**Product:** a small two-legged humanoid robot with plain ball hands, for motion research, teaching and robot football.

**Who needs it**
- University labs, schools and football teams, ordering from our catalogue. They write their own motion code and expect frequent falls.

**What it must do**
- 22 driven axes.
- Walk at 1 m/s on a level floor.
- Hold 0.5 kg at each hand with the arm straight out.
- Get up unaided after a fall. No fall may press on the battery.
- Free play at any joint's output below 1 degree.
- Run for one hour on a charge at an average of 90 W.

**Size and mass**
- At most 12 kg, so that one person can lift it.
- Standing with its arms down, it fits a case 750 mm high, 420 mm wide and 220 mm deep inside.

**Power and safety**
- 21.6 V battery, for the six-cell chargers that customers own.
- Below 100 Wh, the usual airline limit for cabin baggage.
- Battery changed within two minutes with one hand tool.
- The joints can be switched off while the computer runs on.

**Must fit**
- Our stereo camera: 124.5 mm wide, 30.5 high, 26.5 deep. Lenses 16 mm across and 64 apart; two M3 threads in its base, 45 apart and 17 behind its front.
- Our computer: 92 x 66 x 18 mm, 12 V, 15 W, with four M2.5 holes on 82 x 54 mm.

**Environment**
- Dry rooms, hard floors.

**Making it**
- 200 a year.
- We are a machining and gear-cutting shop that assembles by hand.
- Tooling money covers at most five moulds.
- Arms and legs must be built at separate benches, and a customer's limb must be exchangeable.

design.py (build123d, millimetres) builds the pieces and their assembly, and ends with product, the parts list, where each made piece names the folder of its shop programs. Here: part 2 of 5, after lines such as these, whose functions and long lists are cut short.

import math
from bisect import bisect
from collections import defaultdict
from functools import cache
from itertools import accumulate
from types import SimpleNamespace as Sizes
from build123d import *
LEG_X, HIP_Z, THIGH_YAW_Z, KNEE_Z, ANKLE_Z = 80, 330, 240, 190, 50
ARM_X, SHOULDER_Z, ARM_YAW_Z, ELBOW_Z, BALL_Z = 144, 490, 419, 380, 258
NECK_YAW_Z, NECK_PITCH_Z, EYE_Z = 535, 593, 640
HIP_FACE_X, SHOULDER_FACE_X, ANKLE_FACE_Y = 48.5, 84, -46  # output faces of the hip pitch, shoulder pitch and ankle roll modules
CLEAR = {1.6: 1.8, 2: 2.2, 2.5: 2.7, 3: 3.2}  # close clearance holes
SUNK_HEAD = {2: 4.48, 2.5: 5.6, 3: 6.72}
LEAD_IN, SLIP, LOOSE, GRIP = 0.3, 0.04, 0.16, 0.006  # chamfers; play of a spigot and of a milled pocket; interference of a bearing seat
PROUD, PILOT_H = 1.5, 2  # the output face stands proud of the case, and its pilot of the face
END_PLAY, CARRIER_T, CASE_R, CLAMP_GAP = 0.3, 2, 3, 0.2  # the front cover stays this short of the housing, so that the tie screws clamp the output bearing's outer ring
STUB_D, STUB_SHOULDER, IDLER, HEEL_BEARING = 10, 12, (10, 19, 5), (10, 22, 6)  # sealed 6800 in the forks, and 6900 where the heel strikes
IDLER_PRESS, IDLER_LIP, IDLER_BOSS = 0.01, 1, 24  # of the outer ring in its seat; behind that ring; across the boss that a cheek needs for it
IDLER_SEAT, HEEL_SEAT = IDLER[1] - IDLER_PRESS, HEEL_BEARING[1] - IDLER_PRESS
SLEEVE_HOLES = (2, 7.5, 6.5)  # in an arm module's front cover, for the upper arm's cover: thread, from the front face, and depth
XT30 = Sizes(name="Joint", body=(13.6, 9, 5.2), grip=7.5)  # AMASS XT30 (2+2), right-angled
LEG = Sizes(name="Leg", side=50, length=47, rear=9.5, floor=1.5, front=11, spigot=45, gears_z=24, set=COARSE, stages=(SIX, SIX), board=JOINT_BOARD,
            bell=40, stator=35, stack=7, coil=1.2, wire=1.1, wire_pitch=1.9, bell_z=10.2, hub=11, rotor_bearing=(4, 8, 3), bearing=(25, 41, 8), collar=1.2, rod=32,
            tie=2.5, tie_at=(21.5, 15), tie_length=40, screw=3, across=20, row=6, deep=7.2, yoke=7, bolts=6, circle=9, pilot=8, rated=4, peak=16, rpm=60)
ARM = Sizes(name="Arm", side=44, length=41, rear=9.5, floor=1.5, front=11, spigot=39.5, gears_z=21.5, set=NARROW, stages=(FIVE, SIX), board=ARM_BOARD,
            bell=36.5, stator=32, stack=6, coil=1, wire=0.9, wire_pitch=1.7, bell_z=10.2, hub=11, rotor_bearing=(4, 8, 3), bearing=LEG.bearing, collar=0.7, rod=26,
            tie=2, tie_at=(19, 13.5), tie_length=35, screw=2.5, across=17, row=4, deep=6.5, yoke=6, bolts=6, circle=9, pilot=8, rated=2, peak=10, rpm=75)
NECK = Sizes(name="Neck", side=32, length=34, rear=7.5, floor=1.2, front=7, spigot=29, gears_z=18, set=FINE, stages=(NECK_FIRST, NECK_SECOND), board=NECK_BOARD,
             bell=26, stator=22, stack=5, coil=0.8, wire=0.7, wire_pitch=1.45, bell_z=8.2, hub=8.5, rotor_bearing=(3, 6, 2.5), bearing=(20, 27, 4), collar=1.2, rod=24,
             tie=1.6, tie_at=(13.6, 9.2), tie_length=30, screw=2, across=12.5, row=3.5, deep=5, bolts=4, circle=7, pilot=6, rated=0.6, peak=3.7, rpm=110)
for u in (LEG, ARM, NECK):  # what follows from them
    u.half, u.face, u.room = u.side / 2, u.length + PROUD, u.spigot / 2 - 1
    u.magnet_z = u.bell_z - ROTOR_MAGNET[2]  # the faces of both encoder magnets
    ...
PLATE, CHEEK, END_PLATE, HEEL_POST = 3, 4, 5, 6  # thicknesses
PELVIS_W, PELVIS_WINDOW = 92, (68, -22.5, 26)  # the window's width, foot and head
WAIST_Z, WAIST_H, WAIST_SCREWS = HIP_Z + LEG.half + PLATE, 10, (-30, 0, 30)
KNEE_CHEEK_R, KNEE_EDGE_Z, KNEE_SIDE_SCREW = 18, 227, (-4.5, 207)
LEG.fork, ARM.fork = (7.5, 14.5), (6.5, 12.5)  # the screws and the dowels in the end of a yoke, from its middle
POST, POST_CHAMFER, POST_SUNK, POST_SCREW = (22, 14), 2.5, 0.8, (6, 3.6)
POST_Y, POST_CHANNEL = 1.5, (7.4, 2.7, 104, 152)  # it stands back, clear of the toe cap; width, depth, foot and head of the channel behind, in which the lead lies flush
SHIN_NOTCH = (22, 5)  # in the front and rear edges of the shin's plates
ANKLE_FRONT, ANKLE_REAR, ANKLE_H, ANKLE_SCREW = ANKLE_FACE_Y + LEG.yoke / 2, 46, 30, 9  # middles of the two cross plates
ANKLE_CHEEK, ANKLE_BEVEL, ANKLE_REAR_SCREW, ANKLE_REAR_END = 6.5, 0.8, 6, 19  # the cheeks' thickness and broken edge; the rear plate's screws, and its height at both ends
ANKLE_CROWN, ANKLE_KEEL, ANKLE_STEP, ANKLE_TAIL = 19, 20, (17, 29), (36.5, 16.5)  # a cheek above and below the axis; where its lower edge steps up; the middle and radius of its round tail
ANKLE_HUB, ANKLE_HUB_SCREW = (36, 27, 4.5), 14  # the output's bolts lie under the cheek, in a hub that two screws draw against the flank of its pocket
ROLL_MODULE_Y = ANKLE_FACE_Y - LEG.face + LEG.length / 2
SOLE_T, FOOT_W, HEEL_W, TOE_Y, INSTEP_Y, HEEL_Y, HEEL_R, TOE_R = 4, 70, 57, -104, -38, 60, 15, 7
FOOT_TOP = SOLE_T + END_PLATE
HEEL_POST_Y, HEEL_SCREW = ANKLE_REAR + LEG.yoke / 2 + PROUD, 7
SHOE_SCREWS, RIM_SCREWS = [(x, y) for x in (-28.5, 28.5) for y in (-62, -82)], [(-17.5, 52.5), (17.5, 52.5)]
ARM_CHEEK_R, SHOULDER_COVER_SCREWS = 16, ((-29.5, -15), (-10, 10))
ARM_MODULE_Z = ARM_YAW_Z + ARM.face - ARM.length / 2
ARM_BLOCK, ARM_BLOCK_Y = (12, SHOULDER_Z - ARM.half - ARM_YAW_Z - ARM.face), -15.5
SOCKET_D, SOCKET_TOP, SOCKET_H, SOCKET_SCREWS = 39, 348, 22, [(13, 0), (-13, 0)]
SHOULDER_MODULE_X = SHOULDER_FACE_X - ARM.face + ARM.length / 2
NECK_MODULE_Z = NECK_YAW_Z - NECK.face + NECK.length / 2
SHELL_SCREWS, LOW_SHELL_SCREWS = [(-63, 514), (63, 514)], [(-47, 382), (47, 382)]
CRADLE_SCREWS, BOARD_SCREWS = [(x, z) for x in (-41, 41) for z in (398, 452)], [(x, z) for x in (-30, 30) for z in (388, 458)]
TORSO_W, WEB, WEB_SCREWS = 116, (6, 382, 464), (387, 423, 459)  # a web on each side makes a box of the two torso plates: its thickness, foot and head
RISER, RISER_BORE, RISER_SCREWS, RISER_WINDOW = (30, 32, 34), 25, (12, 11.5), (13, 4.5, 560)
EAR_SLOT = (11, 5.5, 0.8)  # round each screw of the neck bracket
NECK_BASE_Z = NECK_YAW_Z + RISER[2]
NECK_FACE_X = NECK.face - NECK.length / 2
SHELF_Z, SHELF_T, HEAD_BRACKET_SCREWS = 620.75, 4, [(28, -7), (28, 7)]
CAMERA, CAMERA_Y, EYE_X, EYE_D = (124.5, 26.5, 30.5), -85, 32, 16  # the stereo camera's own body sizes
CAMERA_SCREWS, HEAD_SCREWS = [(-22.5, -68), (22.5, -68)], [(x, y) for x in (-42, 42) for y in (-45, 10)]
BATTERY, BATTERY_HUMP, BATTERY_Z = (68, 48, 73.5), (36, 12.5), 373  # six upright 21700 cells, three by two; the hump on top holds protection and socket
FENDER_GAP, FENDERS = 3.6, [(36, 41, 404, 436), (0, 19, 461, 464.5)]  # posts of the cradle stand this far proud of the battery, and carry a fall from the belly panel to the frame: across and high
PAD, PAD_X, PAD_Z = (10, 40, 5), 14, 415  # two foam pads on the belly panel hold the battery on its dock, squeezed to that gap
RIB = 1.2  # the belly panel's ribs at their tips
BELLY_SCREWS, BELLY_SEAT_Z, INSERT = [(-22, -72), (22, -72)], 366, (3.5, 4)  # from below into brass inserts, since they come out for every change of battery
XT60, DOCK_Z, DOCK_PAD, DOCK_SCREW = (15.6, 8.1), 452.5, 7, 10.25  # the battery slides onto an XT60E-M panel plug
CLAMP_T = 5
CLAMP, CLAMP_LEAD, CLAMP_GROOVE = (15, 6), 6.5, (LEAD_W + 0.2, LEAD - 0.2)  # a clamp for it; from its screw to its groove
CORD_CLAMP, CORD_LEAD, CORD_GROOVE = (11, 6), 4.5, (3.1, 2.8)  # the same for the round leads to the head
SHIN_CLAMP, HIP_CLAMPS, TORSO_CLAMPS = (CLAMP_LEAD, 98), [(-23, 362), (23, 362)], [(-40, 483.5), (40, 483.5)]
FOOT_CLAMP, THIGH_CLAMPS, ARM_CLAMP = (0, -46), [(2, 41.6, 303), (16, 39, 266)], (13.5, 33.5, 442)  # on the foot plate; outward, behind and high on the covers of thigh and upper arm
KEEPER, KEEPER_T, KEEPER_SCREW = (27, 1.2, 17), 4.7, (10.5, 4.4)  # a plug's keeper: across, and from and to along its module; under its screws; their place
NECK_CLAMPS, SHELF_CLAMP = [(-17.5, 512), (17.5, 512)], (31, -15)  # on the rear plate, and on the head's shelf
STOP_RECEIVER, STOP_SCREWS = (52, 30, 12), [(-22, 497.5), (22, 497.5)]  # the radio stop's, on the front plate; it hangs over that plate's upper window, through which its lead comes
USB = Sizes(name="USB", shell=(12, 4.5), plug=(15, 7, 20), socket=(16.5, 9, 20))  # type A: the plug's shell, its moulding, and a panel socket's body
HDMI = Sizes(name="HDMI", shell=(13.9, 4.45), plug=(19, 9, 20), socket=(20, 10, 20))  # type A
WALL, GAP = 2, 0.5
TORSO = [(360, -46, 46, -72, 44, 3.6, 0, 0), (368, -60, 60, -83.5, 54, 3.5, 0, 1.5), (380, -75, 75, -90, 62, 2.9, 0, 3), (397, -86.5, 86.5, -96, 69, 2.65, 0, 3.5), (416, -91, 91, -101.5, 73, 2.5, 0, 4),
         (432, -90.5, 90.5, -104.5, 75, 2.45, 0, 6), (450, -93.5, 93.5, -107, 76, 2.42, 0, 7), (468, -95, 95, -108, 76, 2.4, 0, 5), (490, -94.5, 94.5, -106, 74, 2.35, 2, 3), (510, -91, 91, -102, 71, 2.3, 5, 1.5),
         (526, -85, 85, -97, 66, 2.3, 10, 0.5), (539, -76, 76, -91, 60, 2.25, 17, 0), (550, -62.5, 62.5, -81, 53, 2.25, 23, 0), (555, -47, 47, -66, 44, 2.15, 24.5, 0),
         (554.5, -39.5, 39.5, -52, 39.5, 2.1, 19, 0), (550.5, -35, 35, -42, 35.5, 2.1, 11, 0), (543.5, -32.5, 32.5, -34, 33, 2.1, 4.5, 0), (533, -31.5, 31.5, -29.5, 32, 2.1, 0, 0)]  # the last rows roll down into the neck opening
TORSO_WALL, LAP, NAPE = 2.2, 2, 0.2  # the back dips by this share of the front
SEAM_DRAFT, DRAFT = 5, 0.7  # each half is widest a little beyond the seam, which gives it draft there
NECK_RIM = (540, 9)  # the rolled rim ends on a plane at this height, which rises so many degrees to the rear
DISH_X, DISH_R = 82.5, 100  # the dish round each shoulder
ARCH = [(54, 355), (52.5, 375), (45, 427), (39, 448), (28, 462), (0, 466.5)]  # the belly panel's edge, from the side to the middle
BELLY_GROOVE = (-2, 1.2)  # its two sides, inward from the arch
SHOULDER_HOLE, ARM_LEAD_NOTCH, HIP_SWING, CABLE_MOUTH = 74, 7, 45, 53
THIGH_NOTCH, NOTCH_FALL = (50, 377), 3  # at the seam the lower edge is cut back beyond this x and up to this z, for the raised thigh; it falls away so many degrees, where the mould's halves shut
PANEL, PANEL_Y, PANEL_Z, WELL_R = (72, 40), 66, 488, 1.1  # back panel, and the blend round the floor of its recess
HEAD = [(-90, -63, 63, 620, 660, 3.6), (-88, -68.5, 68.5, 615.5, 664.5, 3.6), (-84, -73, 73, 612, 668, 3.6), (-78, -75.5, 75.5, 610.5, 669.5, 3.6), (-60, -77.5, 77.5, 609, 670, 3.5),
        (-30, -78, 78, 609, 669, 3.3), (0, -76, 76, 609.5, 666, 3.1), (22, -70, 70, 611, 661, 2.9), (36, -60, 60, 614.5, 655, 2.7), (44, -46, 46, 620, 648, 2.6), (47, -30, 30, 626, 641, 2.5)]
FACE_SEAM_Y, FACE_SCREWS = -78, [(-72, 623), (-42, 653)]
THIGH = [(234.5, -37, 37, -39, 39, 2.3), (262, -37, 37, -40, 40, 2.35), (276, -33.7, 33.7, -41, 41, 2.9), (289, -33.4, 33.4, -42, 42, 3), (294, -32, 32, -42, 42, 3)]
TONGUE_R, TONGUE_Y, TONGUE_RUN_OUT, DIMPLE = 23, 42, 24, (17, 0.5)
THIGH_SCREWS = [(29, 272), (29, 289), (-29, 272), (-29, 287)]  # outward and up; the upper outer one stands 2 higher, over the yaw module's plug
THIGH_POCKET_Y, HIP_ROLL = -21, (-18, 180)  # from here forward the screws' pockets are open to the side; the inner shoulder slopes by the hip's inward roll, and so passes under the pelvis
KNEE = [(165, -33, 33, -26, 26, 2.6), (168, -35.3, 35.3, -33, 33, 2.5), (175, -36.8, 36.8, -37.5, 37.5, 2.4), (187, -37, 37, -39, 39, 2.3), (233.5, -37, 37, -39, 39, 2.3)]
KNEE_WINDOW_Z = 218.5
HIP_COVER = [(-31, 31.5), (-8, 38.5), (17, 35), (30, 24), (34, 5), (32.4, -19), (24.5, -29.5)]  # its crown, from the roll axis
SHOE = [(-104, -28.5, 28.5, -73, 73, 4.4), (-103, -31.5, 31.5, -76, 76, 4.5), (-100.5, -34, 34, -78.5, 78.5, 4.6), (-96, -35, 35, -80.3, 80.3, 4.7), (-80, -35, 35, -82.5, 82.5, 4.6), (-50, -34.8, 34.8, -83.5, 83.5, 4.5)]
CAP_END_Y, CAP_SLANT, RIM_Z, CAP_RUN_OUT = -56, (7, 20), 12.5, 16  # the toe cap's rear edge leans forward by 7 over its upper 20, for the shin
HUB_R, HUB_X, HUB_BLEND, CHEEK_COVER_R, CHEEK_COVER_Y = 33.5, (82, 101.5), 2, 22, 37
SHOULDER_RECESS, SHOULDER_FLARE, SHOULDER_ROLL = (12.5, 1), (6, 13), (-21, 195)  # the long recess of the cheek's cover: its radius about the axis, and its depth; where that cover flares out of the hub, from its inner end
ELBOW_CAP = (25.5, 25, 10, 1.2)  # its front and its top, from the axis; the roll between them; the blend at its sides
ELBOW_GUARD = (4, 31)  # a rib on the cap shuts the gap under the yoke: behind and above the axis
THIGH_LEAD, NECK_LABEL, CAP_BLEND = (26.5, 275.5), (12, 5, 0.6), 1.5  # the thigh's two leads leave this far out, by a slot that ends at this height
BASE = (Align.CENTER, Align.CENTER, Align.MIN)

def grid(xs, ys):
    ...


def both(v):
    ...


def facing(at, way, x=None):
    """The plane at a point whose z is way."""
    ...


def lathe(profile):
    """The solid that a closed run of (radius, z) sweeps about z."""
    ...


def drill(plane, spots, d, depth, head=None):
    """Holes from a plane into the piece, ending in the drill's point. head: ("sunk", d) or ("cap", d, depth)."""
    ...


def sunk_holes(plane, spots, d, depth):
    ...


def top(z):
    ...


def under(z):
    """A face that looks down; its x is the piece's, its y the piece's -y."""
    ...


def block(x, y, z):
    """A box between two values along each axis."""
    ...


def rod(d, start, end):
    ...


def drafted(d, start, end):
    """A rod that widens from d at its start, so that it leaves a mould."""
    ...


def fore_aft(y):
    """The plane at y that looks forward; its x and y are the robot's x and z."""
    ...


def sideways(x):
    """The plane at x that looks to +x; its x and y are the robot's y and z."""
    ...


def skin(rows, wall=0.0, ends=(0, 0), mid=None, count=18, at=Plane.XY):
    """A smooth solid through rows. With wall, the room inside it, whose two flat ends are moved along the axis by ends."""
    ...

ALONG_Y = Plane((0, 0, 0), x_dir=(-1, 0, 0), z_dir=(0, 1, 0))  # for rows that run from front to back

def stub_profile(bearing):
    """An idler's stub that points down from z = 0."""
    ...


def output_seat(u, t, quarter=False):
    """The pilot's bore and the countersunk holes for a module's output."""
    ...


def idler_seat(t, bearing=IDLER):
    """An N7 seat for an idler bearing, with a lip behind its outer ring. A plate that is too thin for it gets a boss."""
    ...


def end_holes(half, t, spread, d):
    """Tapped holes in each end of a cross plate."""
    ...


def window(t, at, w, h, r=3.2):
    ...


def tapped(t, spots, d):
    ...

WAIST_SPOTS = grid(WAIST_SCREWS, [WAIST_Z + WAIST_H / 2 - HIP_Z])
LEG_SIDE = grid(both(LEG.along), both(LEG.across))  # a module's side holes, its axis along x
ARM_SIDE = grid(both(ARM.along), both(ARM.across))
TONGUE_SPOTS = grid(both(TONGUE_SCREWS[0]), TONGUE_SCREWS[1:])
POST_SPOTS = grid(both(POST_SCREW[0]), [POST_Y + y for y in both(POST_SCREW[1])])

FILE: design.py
def make_shin_plate():
    w, d = LEG.side - 1, LEG.length + 1
    with BuildPart() as plate:
        with BuildSketch():
            RectangleRounded(w, d, 3)
            with Locations(*grid([0], both(d / 2))):
                RectangleRounded(SHIN_NOTCH[0], 2 * SHIN_NOTCH[1], 3.2, mode=Mode.SUBTRACT)
        extrude(amount=END_PLATE)
        with BuildSketch(top(END_PLATE)):  # locates the post
            with Locations((0, POST_Y)):
                RectangleRounded(POST[0] + 1.5 * LOOSE, POST[1] + 1.5 * LOOSE, 3.2)
        extrude(amount=-POST_SUNK, mode=Mode.SUBTRACT)
        sunk_holes(top(END_PLATE), LEG_SIDE, 3, END_PLATE)
        sunk_holes(under(0), flipped(POST_SPOTS), 3, END_PLATE)
    return plate.part


POST_Z = ANKLE_Z + LEG.half + END_PLATE - POST_SUNK
POST_L = KNEE_Z + ANKLE_Z - 2 * POST_Z


def make_shin_post():
    """Four screws at each end hold the knee's or the ankle's peak torque without letting the joint open."""
    width, depth, foot, head = POST_CHANNEL
    with BuildPart() as post:
        with BuildSketch() as section:
            Rectangle(*POST)
            chamfer(section.vertices(), POST_CHAMFER)
        extrude(amount=POST_L)
        with BuildSketch(fore_aft(POST[1] / 2)):
            with Locations((0, (foot + head) / 2 - POST_Z)):
                RectangleRounded(width, head - foot, 2.1)
        extrude(amount=depth, mode=Mode.SUBTRACT)
        for plane in (top(POST_L), under(0)):
            drill(plane, grid(*map(both, POST_SCREW)), 3, 10.5)
        drill(facing((SHIN_CLAMP[0], POST[1] / 2, SHIN_CLAMP[1] - POST_Z), (0, 1, 0)), [(0, 0)], 2, 6)
    return post.part


ANKLE_SPOTS = grid([ANKLE_FRONT], both(ANKLE_SCREW)) + grid([ANKLE_REAR], both(ANKLE_REAR_SCREW))
ANKLE_HUB_SPOTS = grid(both(ANKLE_HUB_SCREW), [0])


def ankle_cheek(idler):
    """Smooth outside: the hub or the idler bearing lies in a blind pocket. Its x is the robot's y, and the idler's y points down."""
    front, (tail, r), (start, end), up = ANKLE_FRONT - 4.5, ANKLE_TAIL, ANKLE_STEP, -1 if idler else 1
    with BuildPart() as cheek:
        with BuildSketch() as outline:
            corners = [(front, ANKLE_H / 2), (front, -ANKLE_KEEL), (start + 4, -ANKLE_KEEL), (end, -r), (tail, -r), (tail, r), (0, ANKLE_CROWN)]
            Polygon(*[(x, up * y) for x, y in corners][::up], align=None)
            with Locations((tail, 0)):
                Circle(r)
            fillet([v for v in outline.vertices() if v.X < front + 1], 5)
            fillet([v for v in outline.vertices() if start < v.X < end + 1], 12)
            fillet([v for v in outline.vertices() if abs(v.X) < 1], 200)
        extrude(amount=ANKLE_CHEEK)
        chamfer(cheek.edges().group_by(Axis.Z)[-1], ANKLE_BEVEL)
        if idler:
            bore, w = IDLER_SEAT / 2, IDLER[2]
            cut(lathe([(0, 0), (bore + LEAD_IN, 0), (bore, LEAD_IN), (bore, w), (bore - IDLER_LIP, w), (bore - IDLER_LIP, w + 0.4), (0, w + 0.4)]))
        else:
            length, width, t = ANKLE_HUB
            with BuildSketch():
                with Locations((0, LOOSE)):
                    RectangleRounded(length + 2 * LOOSE, width + 2 * LOOSE, 2.1)
            extrude(amount=t, mode=Mode.SUBTRACT)
            drill(facing((0, -ANKLE_KEEL, t / 2), (0, -1, 0), (1, 0, 0)), ANKLE_HUB_SPOTS, CLEAR[2.5], ANKLE_KEEL - width / 2)
        sunk_holes(top(ANKLE_CHEEK), ANKLE_SPOTS, 3, ANKLE_CHEEK)
    return cheek.part


def make_ankle_hub():
    length, width, t = ANKLE_HUB
    with BuildPart() as hub:
        with BuildSketch():
            RectangleRounded(length, width, 2.5)
        extrude(amount=t)
        output_seat(LEG, t, quarter=True)
        drill(facing((0, -width / 2, t / 2), (0, -1, 0), (1, 0, 0)), ANKLE_HUB_SPOTS, 2.5, 8)
    return hub.part


def make_ankle_rear_plate():
    """It narrows to the cheeks' round tails."""
    with BuildPart() as plate:
        with BuildSketch() as outline:
            side = [(LEG.half, ANKLE_REAR_END / 2), (0, ANKLE_H / 2 + 1), (-LEG.half, ANKLE_REAR_END / 2)]
            Polygon(*side, *[(-x, -y) for x, y in side], align=None)
            fillet([v for v in outline.vertices() if abs(v.X) < 1], ANKLE_H)
        extrude(amount=LEG.yoke)
        idler_seat(LEG.yoke, HEEL_BEARING)
        end_holes(LEG.half, LEG.yoke, both(ANKLE_REAR_SCREW), 3)
    return plate.part


def make_heel_post():
    r, low = 11, FOOT_TOP - ANKLE_Z
    with BuildPart() as post:
        with BuildSketch():
            Circle(r)
            Rectangle(2 * r, -low, align=(Align.CENTER, Align.MAX))
        extrude(amount=HEEL_POST)
        add(lathe(stub_profile(HEEL_BEARING)))
        drill(facing((0, low, HEEL_POST / 2), (0, -1, 0), (1, 0, 0)), grid(both(HEEL_SCREW), [0]), 3, 9.5)
    return post.part


ROLL_SPOTS = grid(both(LEG.across), [ROLL_MODULE_Y + v for v in both(LEG.along)])
HEEL_SPOTS = grid(both(HEEL_SCREW), [HEEL_POST_Y + HEEL_POST / 2])


def footprint(inset):
    """The outline of the foot."""
    with BuildSketch() as outline:
        side = [(FOOT_W / 2 - inset, TOE_Y + inset), (FOOT_W / 2 - inset, INSTEP_Y), (HEEL_W / 2 - inset, HEEL_Y - inset)]
        Polygon(*side, *[(-x, y) for x, y in side[::-1]], align=None)
        fillet([v for v in outline.vertices() if v.Y > 0], HEEL_R - inset)
        fillet([v for v in outline.vertices() if v.Y < TOE_Y + 5], TOE_R - inset)
    return outline.sketch


def flipped(spots):
    """The same spots as seen from below."""
    return [(x, -y) for x, y in spots]


def make_foot_plate():
    with BuildPart() as plate:
        extrude(footprint(WALL + 0.3), END_PLATE)
        with BuildSketch():  # lightened from below
            with Locations(*grid(both(13), (-22, 23))):
                RectangleRounded(22, 41, 5)
        extrude(amount=END_PLATE - 1.6, mode=Mode.SUBTRACT)
        window(END_PLATE, (0, ROLL_MODULE_Y), 28, 36, 5)
        sunk_holes(under(0), flipped(ROLL_SPOTS + HEEL_SPOTS), 3, END_PLATE)
        drill(under(0), flipped(SHOE_SCREWS), 2.4, END_PLATE, ("cap", 4.6, 2.2))
        tapped(END_PLATE, RIM_SCREWS, 2.5)
        tapped(END_PLATE, [FOOT_CLAMP], 2)
    return plate.part


def make_foot_riser():
    h = ANKLE_Z - LEG.half - FOOT_TOP
    with BuildPart() as riser:
        with BuildSketch():
            RectangleRounded(2 * LEG.across + 7, 2 * LEG.along + 7, 3.5)
            RectangleRounded(2 * LEG.across + 1, 2 * LEG.along + 1, 10, mode=Mode.SUBTRACT)
        extrude(amount=h)
        drill(top(h), grid(both(LEG.across), both(LEG.along)), CLEAR[3], h)
    return riser.part


def make_sole():
    with BuildPart() as sole:
        extrude(footprint(0), SOLE_T)
        drill(top(SOLE_T), ROLL_SPOTS + HEEL_SPOTS, 7, SOLE_T)  # the foot's screws come out through these
        drill(top(SOLE_T), SHOE_SCREWS, 5, SOLE_T)
    return sole.part


SHOULDER_SPOTS = [(s * (SHOULDER_MODULE_X + x), SHOULDER_Z + z) for s in both(1) for x, z in ARM_SIDE]
NECK_SPOTS = grid(both(NECK.across), [NECK_MODULE_Z + v for v in both(NECK.along)])


WEB_X = (TORSO_W - WEB[0]) / 2
WEB_SPOTS = grid(both(WEB_X), WEB_SCREWS)


def torso_plate(front):
    """Its x and y are the robot's x and z."""
    w, wing, side = PELVIS_W / 2 - 1, SHOULDER_FACE_X - 2.5, TORSO_W / 2
    half = [(w, WAIST_Z), (w, WEB[1] - 9), (side, WEB[1] - 2), (side, 468), (wing, 468), (wing, 511), (68, 519), (26, 519), (17, 528), (17, NECK_YAW_Z - 1)]
    middle_windows = (((0, 428.5), (68, 69)), ((0, 482), (66, 20))) if front else (((0, 423), (62, 56)), ((0, 479), (66, 26)))  # the battery's dock passes the front one
    with BuildPart() as plate:
        with BuildSketch() as outline:
            Polygon(*half, *[(-x, z) for x, z in half[::-1]], align=None)
            fillet(outline.vertices(), 3.2)
        extrude(amount=PLATE)
        for at, size in (*middle_windows, ((0, 379), (44, 20)), ((0, NECK_MODULE_Z), (14, 20)), *(((s * SHOULDER_MODULE_X, SHOULDER_Z), (22, 26)) for s in both(1))):
            window(PLATE, at, *size, 5)
        drill(top(PLATE), [(x, HIP_Z + z) for x, z in WAIST_SPOTS], CLEAR[3], PLATE)
        sunk_holes(top(PLATE), WEB_SPOTS, 3, PLATE)
        sunk_holes(top(PLATE), SHOULDER_SPOTS, 2.5, PLATE)
        sunk_holes(top(PLATE), NECK_SPOTS, 2, PLATE)
        tapped(PLATE, SHELL_SCREWS + CRADLE_SCREWS, 2.5)
        if front:  # a driver reaches the power board's lower screws through these
            drill(top(PLATE), BOARD_SCREWS[::2], 5, PLATE)
            tapped(PLATE, STOP_SCREWS, 2.5)
        else:
            tapped(PLATE, LOW_SHELL_SCREWS + BOARD_SCREWS, 2.5)
            tapped(PLATE, TORSO_CLAMPS + NECK_CLAMPS, 2)
            drill(top(PLATE), HIP_CLAMPS, CLEAR[2.5], PLATE)  # room for the tips of the hip clamps' screws
    return plate.part


def make_torso_web():
    """Its x and y are the robot's y and z. The arm's plug on the power board pulls out into its lower window."""
    t, foot, head = WEB
    with BuildPart() as web:
        with BuildSketch():
            with Locations((0, (foot + head) / 2)):
                RectangleRounded(ARM.side, head - foot, 1)
        extrude(amount=t)
        for low, high in zip(WEB_SCREWS, WEB_SCREWS[1:]):
            window(t, (0, (low + high) / 2), 30, high - low - 8, 5)
        for s in both(1):
            drill(facing((s * ARM.half, 0, t / 2), (s, 0, 0), (0, 1, 0)), grid(WEB_SCREWS, [0]), 3, 9.5)
    return web.part


def make_neck_spacer():
    t = ARM.half - NECK.half
    with BuildPart() as spacer:
        with BuildSketch():
            RectangleRounded(NECK.side - 1, NECK.length - 1, 3)
            RectangleRounded(17, 22, 4, mode=Mode.SUBTRACT)
        extrude(amount=t)
        drill(top(t), grid(both(NECK.across), both(NECK.along)), CLEAR[2], t)
    return spacer.part


SHOULDER_REACH = ARM_X - SHOULDER_FACE_X
SHOULDER_COVER_SPOTS = [(z, -x) for x, z in grid(*SHOULDER_COVER_SCREWS)]
UPPER_ARM_SPOTS = grid(both(ARM.across), [ARM_MODULE_Z + v for v in both(ARM.along)]) + grid(both(ARM.along), [SHOULDER_Z - ARM.across])
ARM_BLOCK_Z = SHOULDER_Z - ARM.half - ARM_BLOCK[1] / 2


def make_upper_arm_plate():
    """Ties the shoulder roll module to the yaw module. Its x and y are the robot's y and z."""
    low, high = ARM_YAW_Z + PROUD + 0.5, SHOULDER_Z - ARM.across + 4
    with BuildPart() as plate:
        with BuildSketch():
            with Locations((0, (low + high) / 2)):
                RectangleRounded(ARM.length, high - low, 3)
        extrude(amount=PLATE)
        window(PLATE, (0, ARM_MODULE_Z + 6), 22, 36, 5)
        sunk_holes(top(PLATE), UPPER_ARM_SPOTS + grid(both(ARM_BLOCK_Y), [ARM_BLOCK_Z]), 2.5, PLATE)
    return plate.part


def make_upper_arm_block():
    w, t = ARM_BLOCK[0], ARM_BLOCK[1] - 0.4
    with BuildPart() as bar:
        with BuildSketch():
            RectangleRounded(ARM.side, w, 1)
        extrude(amount=t)
        end_holes(ARM.half, t, [0], 2.5)
    return bar.part


FOREARM_T = ELBOW_Z - ARM.half - SOCKET_TOP


def make_forearm_plate():
    with BuildPart() as plate:
        with BuildSketch():
            RectangleRounded(ARM.side - 1, ARM.length, 3)
        extrude(amount=END_PLATE)
        Cylinder(SOCKET_D / 2, FOREARM_T, align=BASE)
        Hole(8, FOREARM_T)
        sunk_holes(top(END_PLATE), ARM_SIDE, 2.5, END_PLATE)
        drill(under(0), SOCKET_SCREWS, 2.4, FOREARM_T, ("cap", 4.6, 6.5))
    return plate.part


RISER_SPOTS = grid(both(RISER_SCREWS[0]), both(RISER_SCREWS[1]))


def make_neck_riser():
    w, d, h = RISER
    with BuildPart() as riser:
        with BuildSketch():
            RectangleRounded(w, d, 2)
        extrude(amount=h)
        add(rod(RISER_BORE, (0, 0, CHEEK), (0, 0, h)), mode=Mode.SUBTRACT)
        output_seat(NECK, CHEEK)
        with BuildSketch(Plane.XZ):
            with Locations((0, RISER_WINDOW[2] - NECK_YAW_Z)):
                RectangleRounded(*RISER_WINDOW[:2], 1.6)
        extrude(amount=d, both=True, mode=Mode.SUBTRACT)
        drill(top(h), RISER_SPOTS, 2, 7.5)
    return riser.part


def make_neck_bracket():
    """A base on the riser, and a back with two ears that hold the pitch module by its rear cover."""
    back, w, axis = -NECK.length / 2, NECK.side + 2 * PLATE, NECK_PITCH_Z - NECK_BASE_Z
    with BuildPart() as bracket:
        with BuildSketch():
            with Locations((back - 6, 0)):
                RectangleRounded(41, w, 2, align=(Align.MIN, Align.CENTER))
        extrude(amount=END_PLATE)
        with BuildSketch():
            with Locations((back - 6, 0)):
                RectangleRounded(6 + NECK.rear, w, 2, align=(Align.MIN, Align.CENTER))
            with Locations((back - 4.2, 0)):
                RectangleRounded(20, NECK.side + 2 * SLIP, 4.2, align=(Align.MIN, Align.CENTER), mode=Mode.SUBTRACT)
        extrude(amount=axis + NECK.half)
        Hole(7, END_PLATE + 1)
        sunk_holes(top(END_PLATE), RISER_SPOTS, 2, END_PLATE)
        for s in both(1):
            ear, spots = facing((back + NECK.row, s * w / 2, axis), (0, s, 0), (0, 0, 1)), grid(both(NECK.across), [0])
            with BuildSketch(ear):
                with Locations(*[(z, -s * (EAR_SLOT[0] - EAR_SLOT[1]) / 2) for z, _ in spots]):
                    SlotOverall(*EAR_SLOT[:2], rotation=90)
            extrude(amount=-EAR_SLOT[2], mode=Mode.SUBTRACT)
            sunk_holes(ear.offset(-EAR_SLOT[2]), spots, 2, PLATE - EAR_SLOT[2])
    return bracket.part


def make_head_bracket():
    """On the pitch output; its y is up, and its foot carries the head's shelf."""
    r, high, foot = 12, SHELF_Z - NECK_PITCH_Z, HEAD_BRACKET_SCREWS[0][0] - NECK_FACE_X
    with BuildPart() as bracket:
        with BuildSketch():
            Circle(r)
            Rectangle(2 * r, high, align=(Align.CENTER, Align.MIN))
        extrude(amount=CHEEK)
        add(block(both(r), (high - CHEEK, high), (0, foot + 3.5)))
        output_seat(NECK, CHEEK)
        drill(facing((0, high, foot), (0, 1, 0), (1, 0, 0)), [(y, 0) for _, y in HEAD_BRACKET_SCREWS], CLEAR[2.5], CHEEK)
    return bracket.part


def make_head_shelf():
    with BuildPart() as shelf:
        with BuildSketch():
            with Locations((0, -29)):
                RectangleRounded(94, 90, 5)
            with Locations((0, -38)):
                RectangleRounded(68, 36, 6, mode=Mode.SUBTRACT)
            with Locations((-8, -2)):
                RectangleRounded(52, 22, 6, mode=Mode.SUBTRACT)
        extrude(amount=SHELF_T)
        tapped(SHELF_T, HEAD_BRACKET_SCREWS + HEAD_SCREWS, 2.5)
        tapped(SHELF_T, [SHELF_CLAMP], 2)
        sunk_holes(under(0), flipped(CAMERA_SCREWS), 3, SHELF_T)
    return shelf.part


# ---------------------------------------------------------------- covers, drawn as they stand on their limb: the torso's three are moulded, the others printed in nylon

PILOT, FAR = 1.7, 800  # hole for a 2.2 thread-forming screw; beyond everything
ALL = both(FAR)


def cut(*shapes):
    add(list(shapes), mode=Mode.SUBTRACT)


def boss(skin_solid, *shapes):
    """Adds what lies inside the skin."""
    for shape in shapes:
        add(shape & skin_solid)


def screw_way(d, head, seat, way, grip):
    """A counterbore out from a seat along way, and the clearance hole behind it."""
    seat, way = Vector(seat), Vector(way)
    cut(rod(head, seat, seat + way * 90), rod(d + 0.4, seat - way * grip, seat + way))


def arch(inset):
    """The belly panel's outline, drafted through the front of the torso."""
    outlines = []
    for y, less in ((-LEG.half - PLATE - 1, 1), (-120, -0.2)):
        by = inset + less
        side = [(x - by * (z < 455) - 0.5 * by * (0 < x and z >= 455), y, z - by * (z >= 455)) for x, z in ARCH]
        edge = Edge.make_spline([Vector(p) for p in (*side, *[(-x, y, z) for x, _, z in side[-2::-1]])])
        outlines.append(Wire([edge, Edge.make_line(edge @ 1, edge @ 0)]))
    return Solid.make_loft(outlines, ruled=True)


FRONT, BACK = -1, 1
PLATE_Y = ARM.half + PLATE  # outer faces of the torso plates


@cache
def torso_skin(half, depth=0.0):
    """What lies so deep under the skin of one half, with the dishes round the shoulders. It is open at the neck, and its floor has draft."""
    lean = lambda s, y: (s * (DISH_X + DISH_R - y * math.tan(math.radians(DRAFT))), half * y, SHOULDER_Z)
    floor = Pos(0, 0, TORSO[0][0] + depth) * Rot(half * DRAFT, 0, 0) * block(ALL, (half, half * FAR), (-20, 0))
    return skin(TORSO, depth, (depth, depth / 2), mid=-half * SEAM_DRAFT, count=30) - [floor, *(rod(2 * (DISH_R + depth), lean(s, -20), lean(s, 120)) for s in both(1))]


def neck_throat():
    """What lies under the end of the rolled rim."""
    return rod(2 * TORSO[-1][2] + 14, (0, 1, TORSO[-1][0] - 1), (0, 1, FAR)) & Pos(0, 0, NECK_RIM[0]) * Rot(NECK_RIM[1], 0, 0) * block(ALL, ALL, (-FAR, 0))


def torso_openings(half):
    """For the shoulders, the arms' leads behind them, the hips and the pelvis."""
    return [*(rod(d, (-FAR, y, SHOULDER_Z), (FAR, y, SHOULDER_Z)) for d, y in ((SHOULDER_HOLE, 0), (ARM_LEAD_NOTCH, SHOULDER_HOLE / 2 - 1))),
            *(rod(2 * HIP_SWING, (s * PELVIS_W / 2, 0, HIP_Z), (s * FAR, 0, HIP_Z)) for s in both(1)), block(both(THIGH_NOTCH[0] + 4), both(LEG.half + PLATE + 1.5), (0, 372)),
            *(Pos(s * THIGH_NOTCH[0], 0, THIGH_NOTCH[1]) * Rot(-half * NOTCH_FALL, 0, -half * s * NOTCH_FALL) * block((0, s * FAR), ALL, (-FAR, 0)) for s in both(1))]


@cache
def torso_wall(half):
    return torso_skin(half) - torso_skin(half, TORSO_WALL) - torso_openings(half) - neck_throat()

def shell_posts(half, spots):
    """Hollow posts that reach in to a torso plate; the screws go down them."""
    boss(torso_skin(half, 1), *(drafted(8.4, (x, half * PLATE_Y, z), (x, half * 120, z)) for x, z in spots))
    for x, z in spots:
        cut(drafted(5, (x, half * (PLATE_Y + 3), z), (x, half * 120, z)), rod(2.9, (x, 0, z), (x, half * (PLATE_Y + 4), z)))


def make_chest_shell():
    with BuildPart() as shell:
        add(torso_wall(FRONT) & block(ALL, (-FAR, -0.1), ALL))
        add((torso_skin(FRONT, 1) & arch(BELLY_GROOVE[0] - TORSO_WALL)) - torso_skin(FRONT, 2 * WALL) - arch(3) - torso_openings(FRONT))  # a lip, by which the belly panel holds it down
        cut(arch(BELLY_GROOVE[0]) - torso_skin(FRONT, TORSO_WALL + 0.2), torso_skin(FRONT, 0.95) & block(ALL, (-LAP - 0.2, 0), ALL))
        shell_posts(FRONT, SHELL_SCREWS)
    return shell.part


SPEAKER_D, SPEAKER_AT = 28, (0, 57, 394)
PANEL_SPOTS = grid(both(PANEL[0] / 2 - 4), [PANEL_Z])


def panel_well(more):
    """The back panel's recess, grown all round."""
    with BuildPart(mode=Mode.PRIVATE) as well:
        with BuildSketch(facing((0, PANEL_Y - WALL - more, PANEL_Z), (0, 1, 0), (1, 0, 0))):
            RectangleRounded(PANEL[0] + 2 * (WELL_R + more), PANEL[1] + 2 * (WELL_R + more), 2 + WELL_R + more)
        extrude(amount=30, taper=-1)
        fillet(well.edges().group_by(Axis.Y)[0], WELL_R + more)
    return well.part


def cable_mouth():
    """The back is open below, for the legs' cables; the edges lean 4 degrees, where the mould's halves shut."""
    with BuildPart(mode=Mode.PRIVATE) as mouth:
        with BuildSketch():
            Trapezoid(2 * THIGH_NOTCH[0] + 2, CABLE_MOUTH, 86, align=(Align.CENTER, Align.MIN))
        extrude(amount=THIGH_NOTCH[1] - 1)
    return mouth.part


def make_back_shell():
    (w, h), (x, y, z) = PANEL, SPEAKER_AT
    with BuildPart() as shell:
        add(torso_wall(BACK) & block(ALL, (-LAP, FAR), ALL))
        cut(block(ALL, (-FAR, 0.1), ALL) - torso_skin(FRONT, 1.2), cable_mouth())  # the seam's lap
        boss(torso_skin(BACK, 1), panel_well(WALL), drafted(SPEAKER_D + 0.6, (x, y, z), (x, y + 20, z)) - drafted(SPEAKER_D - 3.6, (x, y + 25, z), (x, y - 1, z)))
        add([drafted(4.6, (x, PANEL_Y - 8, z), (x, PANEL_Y - WALL - 1, z)) for x, z in PANEL_SPOTS])
        cut(panel_well(0), block(both(w / 2 - 7.5), (40, PANEL_Y), (PANEL_Z - h / 2 + 1, PANEL_Z + h / 2 - 1)), *(rod(PILOT, (x, 40, z), (x, PANEL_Y, z)) for x, z in PANEL_SPOTS))
        cut(*(block(both(7), (y, 120), (z + k - 1, z + k + 1)) for k in range(-8, 9, 4)), *(block((x - 1.5, x + 1.5), (50, 120), (416, 456)) for x in range(-28, 29, 7)))  # for the speaker and the fan
        shell_posts(BACK, SHELL_SCREWS + LOW_SHELL_SCREWS)
    return shell.part


BATTERY_Y = -PLATE_Y - PLATE - GAP - WALL  # its back
FENDER_Y = BATTERY_Y - BATTERY[1] - FENDER_GAP


def belly_rib(x, z, y):
    """A rib whose tip spans x and z at y; it thickens toward the skin."""
    with BuildSketch(fore_aft(y), mode=Mode.PRIVATE) as tip:
        with Locations((sum(x) / 2, sum(z) / 2)):
            Rectangle(abs(x[1] - x[0]), z[1] - z[0])
    return extrude(tip.sketch, 28, taper=-DRAFT, mode=Mode.PRIVATE)


BELLY_HOOK_Y = min(row[3] for row in TORSO) + 2 * WALL + 0.4  # behind the chest's lip


def make_belly_panel():
    """Ribs land on the cradle's posts, and carry the battery's pads."""
    crown, lip, (side, head), land = ARCH[-1][1], BELLY_HOOK_Y, FENDERS, FENDER_Y - 0.1
    pad_z, across = [PAD_Z + v for v in both(PAD[1] / 2 + 1)], lambda x: (x - RIB / 2, x + RIB / 2)
    with BuildPart() as panel:
        add(torso_wall(FRONT) & arch(BELLY_GROOVE[1]))
        for s in both(1):
            boss(torso_skin(FRONT, 1), belly_rib(across(s * (side[0] + 1.5)), (side[2], side[3] - 4), land), *(belly_rib(across(s * PAD_X + v), pad_z, FENDER_Y) for v in both(PAD[0] / 2 - 1.5)),
                 belly_rib(across(s * 4), (head[2] - 14, crown - 4.5), land))
            add(belly_rib(across(s * 4), (crown - 6, head[3]), land) & block(ALL, (lip + 1, 0), ALL))
        for x, y in BELLY_SCREWS:
            boss(torso_skin(FRONT, 1), rod(8.4, (x, y, BELLY_SEAT_Z), (x, y, 0)), block((x - 4.2, x + 4.2), (y, -FAR), (0, BELLY_SEAT_Z)))
            screw_way(2.5, 5.1, (x, y, BELLY_SEAT_Z - 3), (0, 0, -1), 3)
        add([block(both(6), (lip - 3.4, lip + 2), (crown - 6, crown - 3.6)), block(both(6), (lip, lip + 2), (crown - 6, crown - BELLY_GROOVE[1]))])  # a hook behind the chest's lip
    return panel.part


def make_battery_pad():
    with BuildPart() as pad:
        with BuildSketch():
            RectangleRounded(*PAD[:2], 2)
        extrude(amount=PAD[2])
    return pad.part


def battery_room(play, front, back):
    """The battery's outline between two values of y, grown all round."""
    (w, _, h), (hump_w, hump_h) = BATTERY, BATTERY_HUMP
    return [block(both(across / 2 + play), (front, back), (BATTERY_Z - play, BATTERY_Z + high + play)) for across, high in ((w, h), (hump_w, h + hump_h))]


def make_battery_cradle():
    """A sleeve on the front plate, with a flared mouth and three posts that reach back to that plate; the belly panel shuts the battery in."""
    (w, d, h), (hump_w, hump_h), play, flare = BATTERY, BATTERY_HUMP, 0.3, 1.5
    front = BATTERY_Y - d + 2
    with BuildPart() as cradle:
        add(battery_room(play + flare + 0.9, front, BATTERY_Y + WALL))
        add(block(both(DOCK_SCREW + 4), (BATTERY_Y, BATTERY_Y + DOCK_PAD), (DOCK_Z - 7, DOCK_Z + 7)))
        add([rod(9, (x, y, BELLY_SEAT_Z), (x, y, BATTERY_Z - 1)) for x, y in BELLY_SCREWS])
        add([block((x + 4 * math.copysign(1, x), math.copysign(w / 2 - 3, x)), (-PLATE_Y, -PLATE_Y - 5), (z - 6, z + 4)) for x, z in CRADLE_SCREWS])
        add([block((s * inner, s * outer), (FENDER_Y, -PLATE_Y), z) for inner, outer, *z in FENDERS for s in both(1)])
        cut(*battery_room(play, -FAR, BATTERY_Y), block(both(22), ALL, (BATTERY_Z + 14, DOCK_Z - 16)))
        for across, high in ((w, h), (hump_w, h + hump_h)):
            with BuildSketch(fore_aft(front)):
                with Locations((0, BATTERY_Z + high / 2)):
                    Rectangle(across + 2 * (play + flare), high + 2 * (play + flare))
            extrude(amount=-2 * flare, taper=30, mode=Mode.SUBTRACT)
        cut(Pos(0, 0, DOCK_Z) * block(both(XT60[0] / 2 + 0.3), ALL, both(XT60[1] / 2 + 0.3)), *(rod(PILOT, (x, 0, DOCK_Z), (x, BATTERY_Y + 1, DOCK_Z)) for x in both(DOCK_SCREW)))
        cut(*(rod(INSERT[0], (x, y, BELLY_SEAT_Z), (x, y, BELLY_SEAT_Z + INSERT[1] + 1.5)) for x, y in BELLY_SCREWS), *(rod(2.9, (x, 0, z), (x, -35, z)) for x, z in CRADLE_SCREWS))
    return cradle.part


SWITCH, SWITCH_SPOTS = (8.5, 13.5, 10.5), grid(both(22), [-7])
SCREEN, SCREEN_WINDOW, SCREEN_Y = (26.7, 19.3, 3), (23, 12), -7  # the glass of a 0.96 inch OLED
PANEL_PORTS = [("Port socket", USB, (12, 10.5)), ("HDMI socket", HDMI, (-12, 10.5))]


def make_back_panel():
    """Two switches, the status screen, and the computer's USB and HDMI sockets."""
    with BuildPart() as panel:
        with BuildSketch():
            RectangleRounded(*PANEL, 2)
            with Locations(*SWITCH_SPOTS):
                Rectangle(SWITCH[0] + 0.2, SWITCH[1] + 0.2, mode=Mode.SUBTRACT)
            with Locations((0, SCREEN_Y)):
                Rectangle(*SCREEN_WINDOW, mode=Mode.SUBTRACT)
            for _, port, spot in PANEL_PORTS:
                with Locations(spot):
                    Rectangle(port.socket[0] + 0.3, port.socket[1] + 0.3, mode=Mode.SUBTRACT)
            with Locations(*[(x, 0) for x, _ in PANEL_SPOTS]):
                Circle(1.3, mode=Mode.SUBTRACT)
        extrude(amount=WALL)
    return panel.part


def cable_clamp(size, lead, groove):
    """It presses a lead 0.2 against a plate."""
    length, w = size
    with BuildPart() as clamp:
        with BuildSketch():
            with Locations((-w / 2, 0)):
                RectangleRounded(length, w, 1.5, align=(Align.MIN, Align.CENTER))
            Circle(1.2, mode=Mode.SUBTRACT)
        extrude(amount=CLAMP_T)
        cut(Pos(lead, 0) * block(both(groove[0] / 2), ALL, (0, groove[1])))
    return clamp.part


def plug_keeper(u):
    """Screwed to a module's rear cover beside a moving loop. Its hood holds the plug in its socket, and its tongue presses the leads 0.2 onto the housing."""
    (width, start, end), (x, z), back = KEEPER, KEEPER_SCREW, u.board.mouth + XT30.grip + 0.1
    room = both(XT30.body[0] / 2 + 0.2)
    with BuildPart() as keeper:
        with BuildSketch(fore_aft(u.half)):
            with Locations((0, z)):
                RectangleRounded(width, 2 * (z - start), 1.5)
            with Locations((0, (z + end) / 2)):
                RectangleRounded(2 * x - 3, end - z, 1.5)
            with Locations(*grid(both(x), [z])):
                Circle(1.2, mode=Mode.SUBTRACT)
        extrude(amount=-KEEPER_T)
        add(block(both(x - 2.2), (u.half, back + 1.6), (start, u.board.z + 2)))
        cut(block(room, (0, back), (0, u.board.z + 0.3)), rod(2 * (u.half + CLAMP_GROOVE[1]), (0, 0, 0), (0, 0, FAR)) & block(room, ALL, ALL))
    return keeper.part


def make_leg_plug_keeper():
    return plug_keeper(LEG)


def make_arm_plug_keeper():
    return plug_keeper(ARM)


def make_cable_clamp():
    return cable_clamp(CLAMP, CLAMP_LEAD, CLAMP_GROOVE)


def make_cord_clamp():
    return cable_clamp(CORD_CLAMP, CORD_LEAD, CORD_GROOVE)


@cache
def head_skin(wall=0.0):
    return skin(HEAD, wall, (wall, -wall), count=30, at=ALONG_Y)


FACE_SEATS = [(70, *FACE_SCREWS[0]), (70, *FACE_SCREWS[1])]


def make_head_shell():
    with BuildPart() as shell:
        add((head_skin() - head_skin(WALL)) & block(ALL, (FACE_SEAM_Y + 0.1, FAR), ALL))
        boss(head_skin(1), *(rod(9, (x, y, SHELF_Z), (x, y, 590)) for x, y in HEAD_SCREWS), *(rod(8, (s * (x - 2), y, z), (s * 90, y, z)) for s in both(1) for x, y, z in FACE_SEATS))
        with BuildSketch(top(590)):  # the neck's opening
            with Locations((0, -10)):
                RectangleRounded(68, 80, 14)
        extrude(amount=SHELF_Z - 590, mode=Mode.SUBTRACT)
        for x, y in HEAD_SCREWS:
            screw_way(2.5, 5.2, (x, y, SHELF_Z - 4), (0, 0, -1), 4)
        for s in both(1):
            for x, y, z in FACE_SEATS:
                screw_way(2.2, 4.6, (s * x, y, z), (s, 0, 0), 2)
    return shell.part


def make_face_shell():
    seam = section(head_skin(WALL + 0.3), fore_aft(FACE_SEAM_Y), mode=Mode.PRIVATE).face()
    mouth = Solid.extrude(seam.moved(Pos(0, -1, 0)), (0, 50, 0)) & head_skin(WALL + 0.3)  # what passes the head shell's rim
    with BuildPart() as face:
        add((head_skin() - head_skin(WALL)) & block(ALL, (-FAR, FACE_SEAM_Y - 0.1), ALL))
        for s in both(1):
            for x, y, z in FACE_SEATS:  # tongues that take the side screws
                add(block((s * (x - 2.1), s * (x - 7.3)), (FACE_SEAM_Y - 0.2, y + 3), (z - 2.5, z + 2.5)) & mouth)
                boss(head_skin(1), block((s * (x + 6), s * (x - 7.3)), (-FAR, FACE_SEAM_Y - 0.1), (z - 2.5, z + 2.5)))
                cut(rod(PILOT, (s * x, y, z), (s * (x - 9), y, z)))
            cut(rod(EYE_D + 2 * GAP, (s * EYE_X, -FAR, EYE_Z), (s * EYE_X, -70, EYE_Z)))
    return face.part


def hip_crown(inset):
    """The hip cover's body about the roll axis: its crown falls away to the front and the back."""
    rings = []
    for y, fall in ((-24.4, 5), (-19, 2.6), (-10, 0.7), (0, 0), (10, 0.7), (19, 2.6), (24.4, 5)):
        y -= math.copysign(inset, y) * (abs(y) > 24)
        drop = lambda x, z: inset + fall * max(0.12, (z / math.hypot(x, z)) ** 4 * (z > 0))
        edge = [Vector(x, 0, z) - Vector(x, 0, z).normalized() * drop(x, z) + Vector(0, y, 0) for x, z in HIP_COVER]
        foot, corner = Vector(edge[-1].X - 2, y, -20), Vector(edge[0].X - 3 * inset, y, -20)
        sides = [edge[-1], foot, corner, *([edge[0] - Vector(3 * inset, 0, inset)] if inset else []), edge[0]]
        rings.append(Wire([Edge.make_spline(edge, parameters=list(range(len(edge)))), *map(Edge.make_line, sides, sides[1:])]))
    return Solid.make_loft(rings)


HIP_COVER_SPOTS = LEG_SIDE


def make_left_hip_cover():
    clear = LEG.half + 0.3
    with BuildPart() as cover:
        add(hip_crown(0))
        cut(hip_crown(WALL - 0.2))  # but it is solid round the module's corner, where it is thinnest
        boss(hip_crown(1), block((9, FAR), ALL, (6, FAR)), *(rod(9, (LEG.half, y, z), (60, y, z)) for y, z in HIP_COVER_SPOTS))
        with BuildSketch(Plane.XZ):  # the module and its saddle
            with Locations((LEG.half - 40, 0)):
                RectangleRounded(80, 2 * clear, CASE_R)
        extrude(amount=40, both=True, mode=Mode.SUBTRACT)
        cut(block((-FAR, clear - 2), ALL, (-FAR, 0)), block((-FAR, KEEPER[0] / 2 + 0.6), (5.5, FAR), (0, clear + 6.8)), block((-FAR, -KEEPER[0] / 2 - 4), (5.5, FAR), ALL),
            block((-FAR, 0), (-6, FAR), (0, clear + 3.2)))  # open below; behind, room for the plug's keeper and its leads
        for y, z in HIP_COVER_SPOTS:
            screw_way(3, 6.2, (LEG.half + 3, y, z), (1, 0, 0), 3)
    return cover.part


def make_right_hip_cover():
    return mirror(make_left_hip_cover(), Plane.YZ)


def cheek_slab(r, reach, y0, y1, edge):
    """A cheek's cover: round about y, running down by reach, with a soft outer edge at y1."""
    with BuildPart() as slab:
        with BuildSketch(fore_aft(y0)):
            Circle(r)
            Rectangle(2 * r, reach, align=(Align.CENTER, Align.MAX))
        extrude(amount=y0 - y1)
        if edge:
            fillet([e for e in slab.edges().group_by(Axis.Y)[0] if e.center().Z > 1 - reach], edge)
    return slab.part


def clamp_pad(x, reach, depth, z):
    """A flat seat on a cover for a cable clamp whose screw is at x, and which reaches so far along x."""
    start = x - math.copysign(CLAMP[1] / 2, reach)
    return block((start, start + reach), depth, (z - CLAMP[1] / 2, z + CLAMP[1] / 2))


def thigh_shell(front):
    """Drawn as a front half with its outer side toward +x; a back one is turned round."""
    cheek, face, shoulder = -LEG.half - CHEEK, 0.4 - TONGUE_Y, THIGH[-1][0]
    outer, up = skin(THIGH, count=14), Pos(0, 0, HIP_Z)
    under_pelvis = lambda gap: up * Rot(0, HIP_ROLL[0], 0) * block((-60, PELVIS_W / 2 - LEG_X + 3), ALL, (-LEG.half - PLATE - gap, 0)) & block((-FAR, -TONGUE_R - 0.01), ALL, ALL)
    with BuildPart() as shell:
        add(up * cheek_slab(TONGUE_R, HIP_Z - shoulder + TONGUE_RUN_OUT, -LEG.half - GAP, face, 6))
        with BuildSketch(Plane.YZ):  # the tongue runs out into the thigh
            Polygon((face, shoulder), (face - 1, shoulder), (face - 1, shoulder - TONGUE_RUN_OUT), (face + 7, shoulder - TONGUE_RUN_OUT), align=None)
        extrude(amount=TONGUE_R, both=True, mode=Mode.SUBTRACT)
        add(outer & block(ALL, (-FAR, -0.1), ALL))
        cut(skin(THIGH, WALL - 0.2, (-1, -WALL), count=14) - under_pelvis(WALL), up * cheek_slab(TONGUE_R - WALL, HIP_Z - shoulder + WALL + 0.5, -20, face + WALL, 4))
        boss(outer, *(block((math.copysign(LEG.half + 0.6, x), 2 * x), (-0.1, -FAR if front else -11), (z - 3.2, z + 3.2)) for x, z in THIGH_SCREWS))
        add([rod(7, (x, cheek, HIP_Z + z), (x, -TONGUE_Y + 1.5, HIP_Z + z)) for x, z in TONGUE_SPOTS])
        cut(rod(81, (0, 0, HIP_Z), (0, -LEG.half - GAP, HIP_Z)), block(both(LEG.half - 0.5), (0, cheek - 0.3), (230, shoulder + 1)))
        cut(rod(DIMPLE[0], (0, DIMPLE[1] + face, HIP_Z), (0, -FAR, HIP_Z)), block((0, 28.4), (0, -8), (281, 287.2)))  # and room for the yaw module's plug, which it shuts in
        cut(under_pelvis(0.3))
        for x, z in TONGUE_SPOTS:
            screw_way(2, 4.3, (x, cheek - 4, HIP_Z + z), (0, -1, 0), 4)
        for x, z in THIGH_SCREWS:
            if front:
                screw_way(2.2, 4.5, (x, -3.1, z), (0, -1, 0), 3)
                cut(block((x, 2 * x), (THIGH_POCKET_Y, -FAR), (z - 1.9, z + 1.9)))
            else:
                cut(rod(PILOT, (x, 0, z), (x, -9, z)))
        if not front:  # a way for the shin when the knee is fully bent; a slot that is open at the top, so that the cover goes on over the plugged leads; and the seats of their clamps
            (x, z), (upper, lower) = THIGH_LEAD, THIGH_CLAMPS
            add([rod(7, (upper[0], 1 - upper[1], upper[2]), (upper[0], 7.5 - upper[1], upper[2])), clamp_pad(lower[0], CLAMP[0], (cheek - 0.5, -lower[1]), lower[2])])
            cut(block(both(POST[0] / 2 + 1), ALL, (230, 258)), block((x - 3, x + 3), (-11, -FAR), (z, shoulder + 1)), block((x, FAR), (THIGH_POCKET_Y, -FAR), (z, shoulder + 1)),
                *(rod(PILOT, (u, -y, h), (u, 6 - y, h)) for u, y, h in THIGH_CLAMPS))
    return shell.part


def knee_shell(front):
    outer, inner = skin(KNEE, count=10), LEG.half + GAP
    with BuildPart() as shell:
        add(outer & block(ALL, (-FAR, -0.1), ALL))
        cut(skin(KNEE, WALL - 0.2, (WALL, 1), count=10))
        boss(outer, *(block((s * inner, s * 40), (-KNEE_CHEEK_R, -FAR), (KNEE_EDGE_Z - 4, KNEE_EDGE_Z + 4)) for s in both(1)),
             *(block((s * (inner - 2), s * (inner + 1.6)), (-KNEE_CHEEK_R, -FAR), (0, KNEE_EDGE_Z + 4)) for s in both(1)),
             *(rod(8, (s * (LEG.half + CHEEK), *KNEE_SIDE_SCREW), (s * 40, *KNEE_SIDE_SCREW)) for s in both(1)))
        cut(block(both(inner), ALL, (0, KNEE_WINDOW_Z)), rod(2 * 39.2, (-inner, 0, KNEE_Z), (inner, 0, KNEE_Z)))
        cut(block(both(LEG.half + CHEEK + 0.2), (0, -KNEE_CHEEK_R), (KNEE_Z - KNEE_CHEEK_R - 0.5, FAR)))
        for s in both(1):
            screw_way(2, 4.3, (s * (LEG.half + CHEEK / 2), -KNEE_CHEEK_R - 4, KNEE_EDGE_Z), (0, -1, 0), 4)
            screw_way(2, 4.3, (s * (LEG.half + CHEEK + 4), *KNEE_SIDE_SCREW), (s, 0, 0), 4)
        if not front:  # behind, the shin passes between two quarters
            cut(block((-FAR, POST[0] / 2 + 1), ALL, ALL))
    return shell.part


def make_mirrored_knee_rear_cover():
    return mirror(knee_shell(front=False), Plane.YZ)


def cap_radius(u):
    return round(math.sqrt(2) * (u.half - CASE_R) + CASE_R + WALL, 1)


def joint_cap(u):
    """Over the front of a knee module, and domed over its top about the axis."""
    outer, r = u.half + WALL, cap_radius(u)
    with BuildPart() as cap:
        with BuildSketch(Plane.YZ) as section:
            with Locations((-outer, 0.5 - u.half)):
                Rectangle(outer + 4, 2 * u.side, align=Align.MIN)
            with Locations((-outer, -u.half - 1)):
                Rectangle(2 * outer, u.half + 1, align=Align.MIN, mode=Mode.SUBTRACT)
            Circle(r, mode=Mode.INTERSECT)
            with Locations((-outer, 0.5 - u.half)):
                Rectangle(WALL, u.half, align=Align.MIN)
            fillet([v for v in section.vertices() if v.X < 0.1 - outer and v.Y > 5], 8)
            with Locations((9.8, -10)):
                RectangleRounded(u.side + 20, u.side + 20, CASE_R, mode=Mode.SUBTRACT)
        extrude(amount=u.half - GAP, both=True)
        outside = lambda p: p.Y < 0.1 - outer or math.hypot(p.Y, p.Z) > r - 1.2 and p.Z > 5
        fillet([e for e in cap.edges() if abs(e.center().X) > u.half - 1 and outside(e @ 0) and outside(e @ 0.5) and outside(e @ 1)], CAP_BLEND)
        cut(rod(2 * (r - WALL), (WALL - u.half, 0, 0), (u.half - WALL, 0, 0)) & block(ALL, (4.5 - u.across, FAR), ALL))
        for x in both(u.along):
            cut(rod(SUNK_HEAD[u.screw] + 0.2, (x, -u.across, outer), (x, -u.across, r)))
        sunk_holes(top(outer), grid(both(u.along), [-u.across]), u.screw, WALL)
    return cap.part


ELBOW_CAP_SPOTS = grid(both(ARM.along), [ARM.across])


def make_elbow_cap():
    """It rolls from the module's front over its top, and is screwed down behind, under the yoke."""
    (front, high, roll, blend), clear = ELBOW_CAP, ARM.half + 0.2
    with BuildPart() as cap:
        with BuildSketch(Plane.YZ) as side:
            with Locations((-front, GAP - ARM.half)):
                Rectangle(front + ARM.across + 3.7, high + ARM.half - GAP, align=Align.MIN)
            fillet(side.vertices().group_by(Axis.X)[0].sort_by(Axis.Y)[-1], roll)
        extrude(amount=ARM.half - GAP, both=True)
        fillet([e for e in cap.edges() if abs(e.center().X) > ARM.half - 1 and e.center().Y < ARM.across and e.center().Z > 1 - ARM.half], blend)
        with BuildSketch(Plane.YZ):
            with Locations((-clear, ARM.half)):
                RectangleRounded(2 * ARM.side, 2 * ARM.side, CASE_R, align=(Align.MIN, Align.MAX))
        extrude(amount=ARM.half, both=True, mode=Mode.SUBTRACT)
        add(block(both(ARM.half - GAP - blend), (ELBOW_GUARD[0], ELBOW_GUARD[0] + WALL), (high - 1, ELBOW_GUARD[1])))
        sunk_holes(top(high), ELBOW_CAP_SPOTS, ARM.screw, high - ARM.half)
    return cap.part


def make_shoe():
    """The toe cap, with a rim round the foot plate."""
    inner = footprint(WALL)
    with BuildPart() as shoe:
        add((skin(SHOE, count=26, at=ALONG_Y) - skin(SHOE, WALL - 0.2, (WALL, 1), count=26, at=ALONG_Y)) & block(ALL, (-FAR, CAP_END_Y), (RIM_Z - 1, FAR)))
        with BuildSketch(Plane.YZ):
            crown, (lean, high) = SHOE[-1][4], CAP_SLANT
            Polygon((CAP_END_Y, crown - high), (CAP_END_Y, crown), (CAP_END_Y - lean, crown), align=None)
        extrude(amount=FOOT_W, both=True, mode=Mode.SUBTRACT)
        extrude(Pos(0, 0, SOLE_T) * footprint(-0.05), RIM_Z - SOLE_T)
        for s in both(1):  # the cap's sides run out into the rim
            with BuildSketch(sideways(s * (FOOT_W / 2 - WALL / 2))):
                with Locations((CAP_END_Y - 1, RIM_Z - 1)):
                    Rectangle(CAP_RUN_OUT + 0.5, CAP_RUN_OUT + 0.5, align=Align.MIN)
                with Locations((CAP_END_Y + CAP_RUN_OUT, RIM_Z + CAP_RUN_OUT)):
                    Circle(CAP_RUN_OUT, mode=Mode.SUBTRACT)
            extrude(amount=WALL / 2 - 0.1, both=True)
        extrude(Pos(0, 0, SOLE_T) * inner, RIM_Z - SOLE_T + 0.01, mode=Mode.SUBTRACT)
        add([block((x - math.copysign(3, x), math.copysign(FOOT_W / 2 - 1, x)), (y - 3, y + 3), (FOOT_TOP, FOOT_TOP + 10)) for x, y in SHOE_SCREWS])
        cut(*(rod(PILOT, (x, y, 0), (x, y, FOOT_TOP + 8.5)) for x, y in SHOE_SCREWS))
        boss(extrude(footprint(1), RIM_Z, mode=Mode.PRIVATE), *(block((x - math.copysign(4.5, x), 2 * x), (y - 4.5, HEEL_Y), (FOOT_TOP, RIM_Z)) for x, y in RIM_SCREWS))  # lugs at the heel
        sunk_holes(top(RIM_Z), RIM_SCREWS, 2.5, RIM_Z - FOOT_TOP)
    return shoe.part


def shoulder_hub(more=0.0):
    """The hub's cylinder about the pitch axis, with x from the left roll axis, grown all round."""
    x0, x1 = (x - ARM_X for x in HUB_X)
    with BuildPart(mode=Mode.PRIVATE) as hub:
        add(rod(2 * (HUB_R + more), (x0, 0, 0), (x1 + more, 0, 0)))
        fillet(hub.edges().group_by(Axis.X)[-1], HUB_BLEND + more)
    return hub.part


def make_shoulder_cover():
    """Half of the hub, and the cheek's cover; drawn about the left roll axis."""
    x0, x1 = (x - ARM_X for x in HUB_X)
    cheek, flat, (r, depth), (foot, head) = -ARM.half - CHEEK, Rot(0, 90, 0), SHOULDER_RECESS, SHOULDER_FLARE
    corner = math.hypot(CHEEK_COVER_R, CHEEK_COVER_Y)
    with BuildPart() as cover:
        add(flat * cheek_slab(CHEEK_COVER_R, -x0 - foot, -ARM.half - GAP, -CHEEK_COVER_Y, 5))
        cut(flat * lathe([(HUB_R - 1, x0), (corner, x0), (corner, x0 + head), (HUB_R - 1, x0 + foot)]))
        add(shoulder_hub() & block(ALL, (-0.1, -FAR), ALL))
        cut(rod(2 * (HUB_R - WALL), (x0, 0, 0), (x1 - WALL, 0, 0)), block((x0, x1 + 1), (0, cheek - 0.3), both(ARM_CHEEK_R + 0.5)))
        cut(flat * cheek_slab(CHEEK_COVER_R - WALL, -x0 - head - WALL, -ARM.half + 0.2, -CHEEK_COVER_Y + WALL, 3))
        cut(flat * cheek_slab(r, -x0, depth - CHEEK_COVER_Y, -CHEEK_COVER_Y - 1, 0))
        add([rod(6.5, (x, cheek, z), (x, -CHEEK_COVER_Y + 1, z)) for x, z in grid(*SHOULDER_COVER_SCREWS)])
        for x, z in grid(*SHOULDER_COVER_SCREWS):
            screw_way(2, 4.2, (x, cheek - 4, z), (0, -1, 0), 4)
    return cover.part


def make_mirrored_shoulder_cover():
    return mirror(make_shoulder_cover(), Plane.XZ)


SLEEVE_SPOTS = grid(both(ARM.across), [ARM_YAW_Z + PROUD + SLEEVE_HOLES[1]])
